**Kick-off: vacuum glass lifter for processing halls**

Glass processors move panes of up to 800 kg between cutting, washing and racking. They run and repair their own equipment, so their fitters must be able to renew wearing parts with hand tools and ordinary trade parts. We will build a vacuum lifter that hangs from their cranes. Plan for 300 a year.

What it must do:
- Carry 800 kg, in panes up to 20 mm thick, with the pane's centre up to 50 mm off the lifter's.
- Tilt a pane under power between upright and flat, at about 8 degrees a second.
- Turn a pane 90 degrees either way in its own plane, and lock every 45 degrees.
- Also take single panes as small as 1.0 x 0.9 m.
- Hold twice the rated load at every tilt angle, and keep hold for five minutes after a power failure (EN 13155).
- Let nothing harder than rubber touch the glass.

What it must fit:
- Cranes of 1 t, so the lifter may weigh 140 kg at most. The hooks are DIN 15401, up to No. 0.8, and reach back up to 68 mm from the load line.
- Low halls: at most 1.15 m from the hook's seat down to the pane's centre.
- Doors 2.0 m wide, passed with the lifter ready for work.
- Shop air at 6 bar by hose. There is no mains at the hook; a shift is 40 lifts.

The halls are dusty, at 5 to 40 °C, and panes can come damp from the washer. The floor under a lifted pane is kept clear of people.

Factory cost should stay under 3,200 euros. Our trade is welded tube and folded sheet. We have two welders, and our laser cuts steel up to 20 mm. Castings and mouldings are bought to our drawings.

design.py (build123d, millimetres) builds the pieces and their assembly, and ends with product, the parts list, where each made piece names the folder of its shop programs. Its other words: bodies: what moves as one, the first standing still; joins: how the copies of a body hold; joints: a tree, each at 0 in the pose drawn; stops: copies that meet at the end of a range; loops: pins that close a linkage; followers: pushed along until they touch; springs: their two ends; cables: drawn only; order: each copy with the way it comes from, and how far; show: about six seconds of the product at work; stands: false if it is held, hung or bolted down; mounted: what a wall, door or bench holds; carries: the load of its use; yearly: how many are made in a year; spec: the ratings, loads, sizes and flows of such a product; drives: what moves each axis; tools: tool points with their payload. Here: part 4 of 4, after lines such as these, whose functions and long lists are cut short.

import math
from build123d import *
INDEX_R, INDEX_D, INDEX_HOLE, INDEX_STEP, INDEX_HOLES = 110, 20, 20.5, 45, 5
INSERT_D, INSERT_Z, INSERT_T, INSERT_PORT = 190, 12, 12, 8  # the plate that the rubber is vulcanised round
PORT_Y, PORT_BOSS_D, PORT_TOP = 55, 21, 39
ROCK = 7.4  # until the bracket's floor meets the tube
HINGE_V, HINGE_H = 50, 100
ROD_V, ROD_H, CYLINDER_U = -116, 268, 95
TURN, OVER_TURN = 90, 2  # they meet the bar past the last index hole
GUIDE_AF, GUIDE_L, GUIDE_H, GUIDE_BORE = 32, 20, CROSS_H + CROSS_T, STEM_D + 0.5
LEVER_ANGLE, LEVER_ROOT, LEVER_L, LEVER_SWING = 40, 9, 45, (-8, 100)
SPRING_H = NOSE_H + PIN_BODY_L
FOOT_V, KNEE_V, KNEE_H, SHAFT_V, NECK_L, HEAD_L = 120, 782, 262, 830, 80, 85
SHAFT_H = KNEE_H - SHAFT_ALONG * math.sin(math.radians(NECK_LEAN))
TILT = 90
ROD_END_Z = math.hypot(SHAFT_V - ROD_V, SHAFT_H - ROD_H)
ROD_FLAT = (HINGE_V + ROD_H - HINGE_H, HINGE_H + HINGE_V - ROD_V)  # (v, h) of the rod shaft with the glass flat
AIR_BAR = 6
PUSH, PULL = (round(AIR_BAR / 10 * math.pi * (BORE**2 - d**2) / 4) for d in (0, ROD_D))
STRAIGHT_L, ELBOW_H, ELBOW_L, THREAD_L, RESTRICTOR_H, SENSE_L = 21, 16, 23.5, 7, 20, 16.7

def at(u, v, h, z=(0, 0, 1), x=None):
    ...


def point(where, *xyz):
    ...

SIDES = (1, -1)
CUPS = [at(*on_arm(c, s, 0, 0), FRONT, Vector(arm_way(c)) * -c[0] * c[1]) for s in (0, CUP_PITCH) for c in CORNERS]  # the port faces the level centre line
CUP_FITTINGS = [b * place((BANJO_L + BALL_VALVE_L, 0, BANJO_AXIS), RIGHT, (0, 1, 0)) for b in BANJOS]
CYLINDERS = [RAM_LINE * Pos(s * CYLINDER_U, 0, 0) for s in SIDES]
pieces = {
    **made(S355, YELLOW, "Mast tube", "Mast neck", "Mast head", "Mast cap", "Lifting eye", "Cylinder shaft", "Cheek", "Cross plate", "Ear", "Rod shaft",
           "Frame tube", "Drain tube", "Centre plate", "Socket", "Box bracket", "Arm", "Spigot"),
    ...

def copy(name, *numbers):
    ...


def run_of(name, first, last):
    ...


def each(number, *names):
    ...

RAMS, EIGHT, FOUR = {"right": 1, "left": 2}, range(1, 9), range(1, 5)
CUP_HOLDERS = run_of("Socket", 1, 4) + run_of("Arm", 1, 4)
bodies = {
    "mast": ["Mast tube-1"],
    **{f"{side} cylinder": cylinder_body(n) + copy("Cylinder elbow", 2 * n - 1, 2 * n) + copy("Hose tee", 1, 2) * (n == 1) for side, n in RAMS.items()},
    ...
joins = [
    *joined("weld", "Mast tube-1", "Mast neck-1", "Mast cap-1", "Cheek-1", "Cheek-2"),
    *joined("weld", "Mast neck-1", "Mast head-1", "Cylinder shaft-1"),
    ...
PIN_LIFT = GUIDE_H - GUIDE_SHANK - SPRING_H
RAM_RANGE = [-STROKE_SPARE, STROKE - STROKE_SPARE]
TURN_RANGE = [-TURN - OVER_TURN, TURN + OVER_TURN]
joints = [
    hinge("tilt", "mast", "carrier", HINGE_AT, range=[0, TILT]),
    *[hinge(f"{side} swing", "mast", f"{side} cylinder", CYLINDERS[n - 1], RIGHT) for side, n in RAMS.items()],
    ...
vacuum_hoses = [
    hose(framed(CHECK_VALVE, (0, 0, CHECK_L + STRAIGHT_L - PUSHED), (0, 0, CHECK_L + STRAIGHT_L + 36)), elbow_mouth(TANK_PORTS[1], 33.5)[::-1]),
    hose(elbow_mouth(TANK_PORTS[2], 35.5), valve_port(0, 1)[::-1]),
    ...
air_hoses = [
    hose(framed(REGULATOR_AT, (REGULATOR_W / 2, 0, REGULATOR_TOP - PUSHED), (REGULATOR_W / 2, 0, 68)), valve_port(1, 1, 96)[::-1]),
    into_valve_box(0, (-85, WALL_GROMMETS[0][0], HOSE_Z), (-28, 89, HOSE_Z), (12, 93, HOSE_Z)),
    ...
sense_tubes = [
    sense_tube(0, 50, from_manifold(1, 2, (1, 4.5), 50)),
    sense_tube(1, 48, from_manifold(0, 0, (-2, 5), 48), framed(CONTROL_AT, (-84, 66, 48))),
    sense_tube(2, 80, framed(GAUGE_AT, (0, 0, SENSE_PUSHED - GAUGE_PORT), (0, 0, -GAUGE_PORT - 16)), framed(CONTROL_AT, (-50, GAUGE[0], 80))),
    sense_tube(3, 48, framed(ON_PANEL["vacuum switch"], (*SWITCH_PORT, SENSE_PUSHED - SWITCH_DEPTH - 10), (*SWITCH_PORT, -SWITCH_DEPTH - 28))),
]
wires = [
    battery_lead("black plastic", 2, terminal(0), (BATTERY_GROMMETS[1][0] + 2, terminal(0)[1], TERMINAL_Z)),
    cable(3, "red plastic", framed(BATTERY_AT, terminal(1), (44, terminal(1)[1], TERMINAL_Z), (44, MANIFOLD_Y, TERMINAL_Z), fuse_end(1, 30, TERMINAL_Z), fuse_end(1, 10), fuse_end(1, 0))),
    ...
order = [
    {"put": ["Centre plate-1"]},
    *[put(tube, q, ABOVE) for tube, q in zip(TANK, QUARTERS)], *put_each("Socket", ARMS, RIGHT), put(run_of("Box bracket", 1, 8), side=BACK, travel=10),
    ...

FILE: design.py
def ram_lever(rod):
    """How far from the hinge the cylinders' line passes, in metres, with the rod shaft at (v, h)."""
    line = (Vector(*rod) - Vector(SHAFT_V, SHAFT_H)).normalized()
    return line.cross(Vector(HINGE_V - SHAFT_V, HINGE_H - SHAFT_H)).length / 1000


RATED_KG = 800
TILT_TORQUE, SEALS_LEAVE = 2 * min(PUSH * ram_lever((ROD_V, ROD_H)), PULL * ram_lever(ROD_FLAT)), 0.9
product = {
    "name": "Pneumatic vacuum glass lifter, 800 kg",
    "yearly": 300,
    "pieces": pieces,
    "bodies": bodies,
    "joins": joins,
    "joints": joints,
    "stops": [  # the pistons end the tilt, 0.6 mm of stroke past each end of its range; the rod ends set this
        *[{"joint": f"{side} ram", "at": end, "between": each(n, "Cylinder piston", cap)} for side, n in RAMS.items() for end, cap in zip(RAM_RANGE, ("Cylinder front cap", "Cylinder rear cap"))],
        *[{"joint": "rotation", "at": end, "between": [peg, "Carrier bar-1"]} for end, peg in zip(TURN_RANGE, copy("Stop peg", 1, 2))],
        {"joint": "lock", "at": 0, "between": ["Lever cam-1", "Pin guide-1"]},
        {"joint": "lock", "at": PIN_LIFT, "between": ["Index pin-1", "Pin guide-1"]},
        {"joint": "lever", "at": LEVER_SWING[0], "between": ["Ball knob-1", "Rod shaft-1"]},
        {"joint": "lever", "at": LEVER_SWING[1], "between": ["Lever cam-1", "Index pin-1"]},
        *[{"joint": f"cup rock {n}", "at": s * ROCK, "between": [f"Cup bracket-{n}", CUP_HOLDERS[n - 1]]} for n in EIGHT for s in SIDES],
        *[{"joint": f"cup valve {n}", "at": end, "between": each(n, "Ball valve handle", "Ball valve")} for n in EIGHT for end in (0, 90)],
    ],
    "loops": [{"between": [f"{side} rod", "carrier"], "at": point(CYLINDERS[n - 1], 0, 0, ROD_END_Z), "axis": [1, 0, 0]} for side, n in RAMS.items()],
    "followers": [{"joint": "lock", "between": ["Lever cam-1", "Pin guide-1"], "toward": -1}],
    "springs": [{"copy": "Index spring-1", "from": ["index pin", point(at(0, -INDEX_R, SPRING_H))], "to": ["carrier", point(at(0, -INDEX_R, GUIDE_H))]}],
    # Both cylinders, at their weaker end: they pull the glass flat with 1384 N m, against 845 with its centre 50 mm low, and push it upright with 1374 against 800
    # The brake is the tilt valve's shut middle, which traps the air. The throttles set the speed; the elbows on the ports, set a little wider, hold it down if a hose fails
    "drives": [{"joint": "tilt", "by": ["Cylinder barrel-1", "Cylinder piston-1"], "rated": round(SEALS_LEAVE * TILT_TORQUE), "peak": round(TILT_TORQUE), "speed": 8, "brake": True}],
    "tools": [{"on": "Spindle-1", "at": point(at(0, 0, 0)), "payload_kg": RATED_KG}],  # the middle of the glass, which the eight cups hold
    # Rails: the 12 V 7 Ah battery feeds +12V through a 10 A fuse beside it and the board's 7.5 A fuse (5.3 A with everything on); the charging socket feeds it through a diode.
    #   CTRL, 12 V 1.3 A, comes from +12V through a 2 A resettable fuse and the key switch; PEND, for the pendant, from CTRL through a 1.1 A one. Shop air at 6 bar comes through the filter regulator.
    # Pump motor, 4 A: relay K1, by the 6 mm cable. Pump switch, on the tank: it pulls in K1 from -67 to -70 kPa; 3-core lead.
    # Gauge, vacuum switch and load switch read the cups: 4 mm tubes from both manifolds meet in the sense block, so that either side also keeps up the other if a filter clogs.
    #   The vacuum switch lights the pendant's lamp beyond -65 kPa, and sounds the first buzzer between -10 and -65; 4-core lead.
    #   The load switch joins the board's 9 V cell to the second buzzer, which sounds if CTRL falls under 10.5 V while the cups hold; 2-core lead.
    # Tilt valve, two coils of 0.25 A: the pendant's tilt buttons, fed through the panel's stop button and the pendant's; a 4 mm cable each. Unpowered, it shuts both cylinders' ports and holds the load.
    # Suction valve, two coils of 0.4 A: the pendant's grip button; release takes its release button in the coil's feed and its enable button in the return; a 4 mm cable each. It latches without power.
    # Pendant: 4 m of 9-core cable through the gland, which reaches past the corner of a rated pane. Stop, key switch, meter and charging socket: a 2-core lead each. No plug fits another's socket.
    "cables": vacuum_hoses + sense_tubes + air_hoses + wires,
    "order": order,
    "show": [
        {"move": {"lever": LEVER_SWING[1]}, "seconds": 0.5}, {"move": {"rotation": TURN}, "seconds": 1.5}, {"move": {"rotation": 0}, "seconds": 1.2}, {"move": {"lever": 0}, "seconds": 0.4},
        {"move": {"tilt": TILT}, "seconds": 2}, {"move": {"tilt": 0}, "seconds": 1.6},
    ],
    "carries": [{"on": run_of("Cup pin", 1, 8), "newtons": round(RATED_KG * 9.81)}],  # the glass hangs 70 mm behind the pins
    "spec": {
        "grams": 126000,
        "volts": 12, "watts": 60,
        "loads": [{"in": "Cylinder barrel-1", "bar": AIR_BAR}, {"joint": "rotation", "newton_metres": 400}],  # the load's centre up to 50 mm beside the spindle
        "work": [{"drive": "lever", "by": "hand", "out": "lock", "travel": 12}],
        "flows": [{"of": "air", "bar": 0.7, "in": point(CUPS[0], 0, PORT_Y, INSERT_Z + 1), "out": point(CUP_FITTINGS[0], 0, 0, STRAIGHT_L - 1), "open": {"cup valve 1": 0}, "shut": {"cup valve 1": 90}, "bore": 5}],  # below the atmosphere
    },
    "stands": False,
    "mounted": ["Lifting eye-1"],  # it swings free on the crane's hook: a full load, upright, leans 9 degrees
}
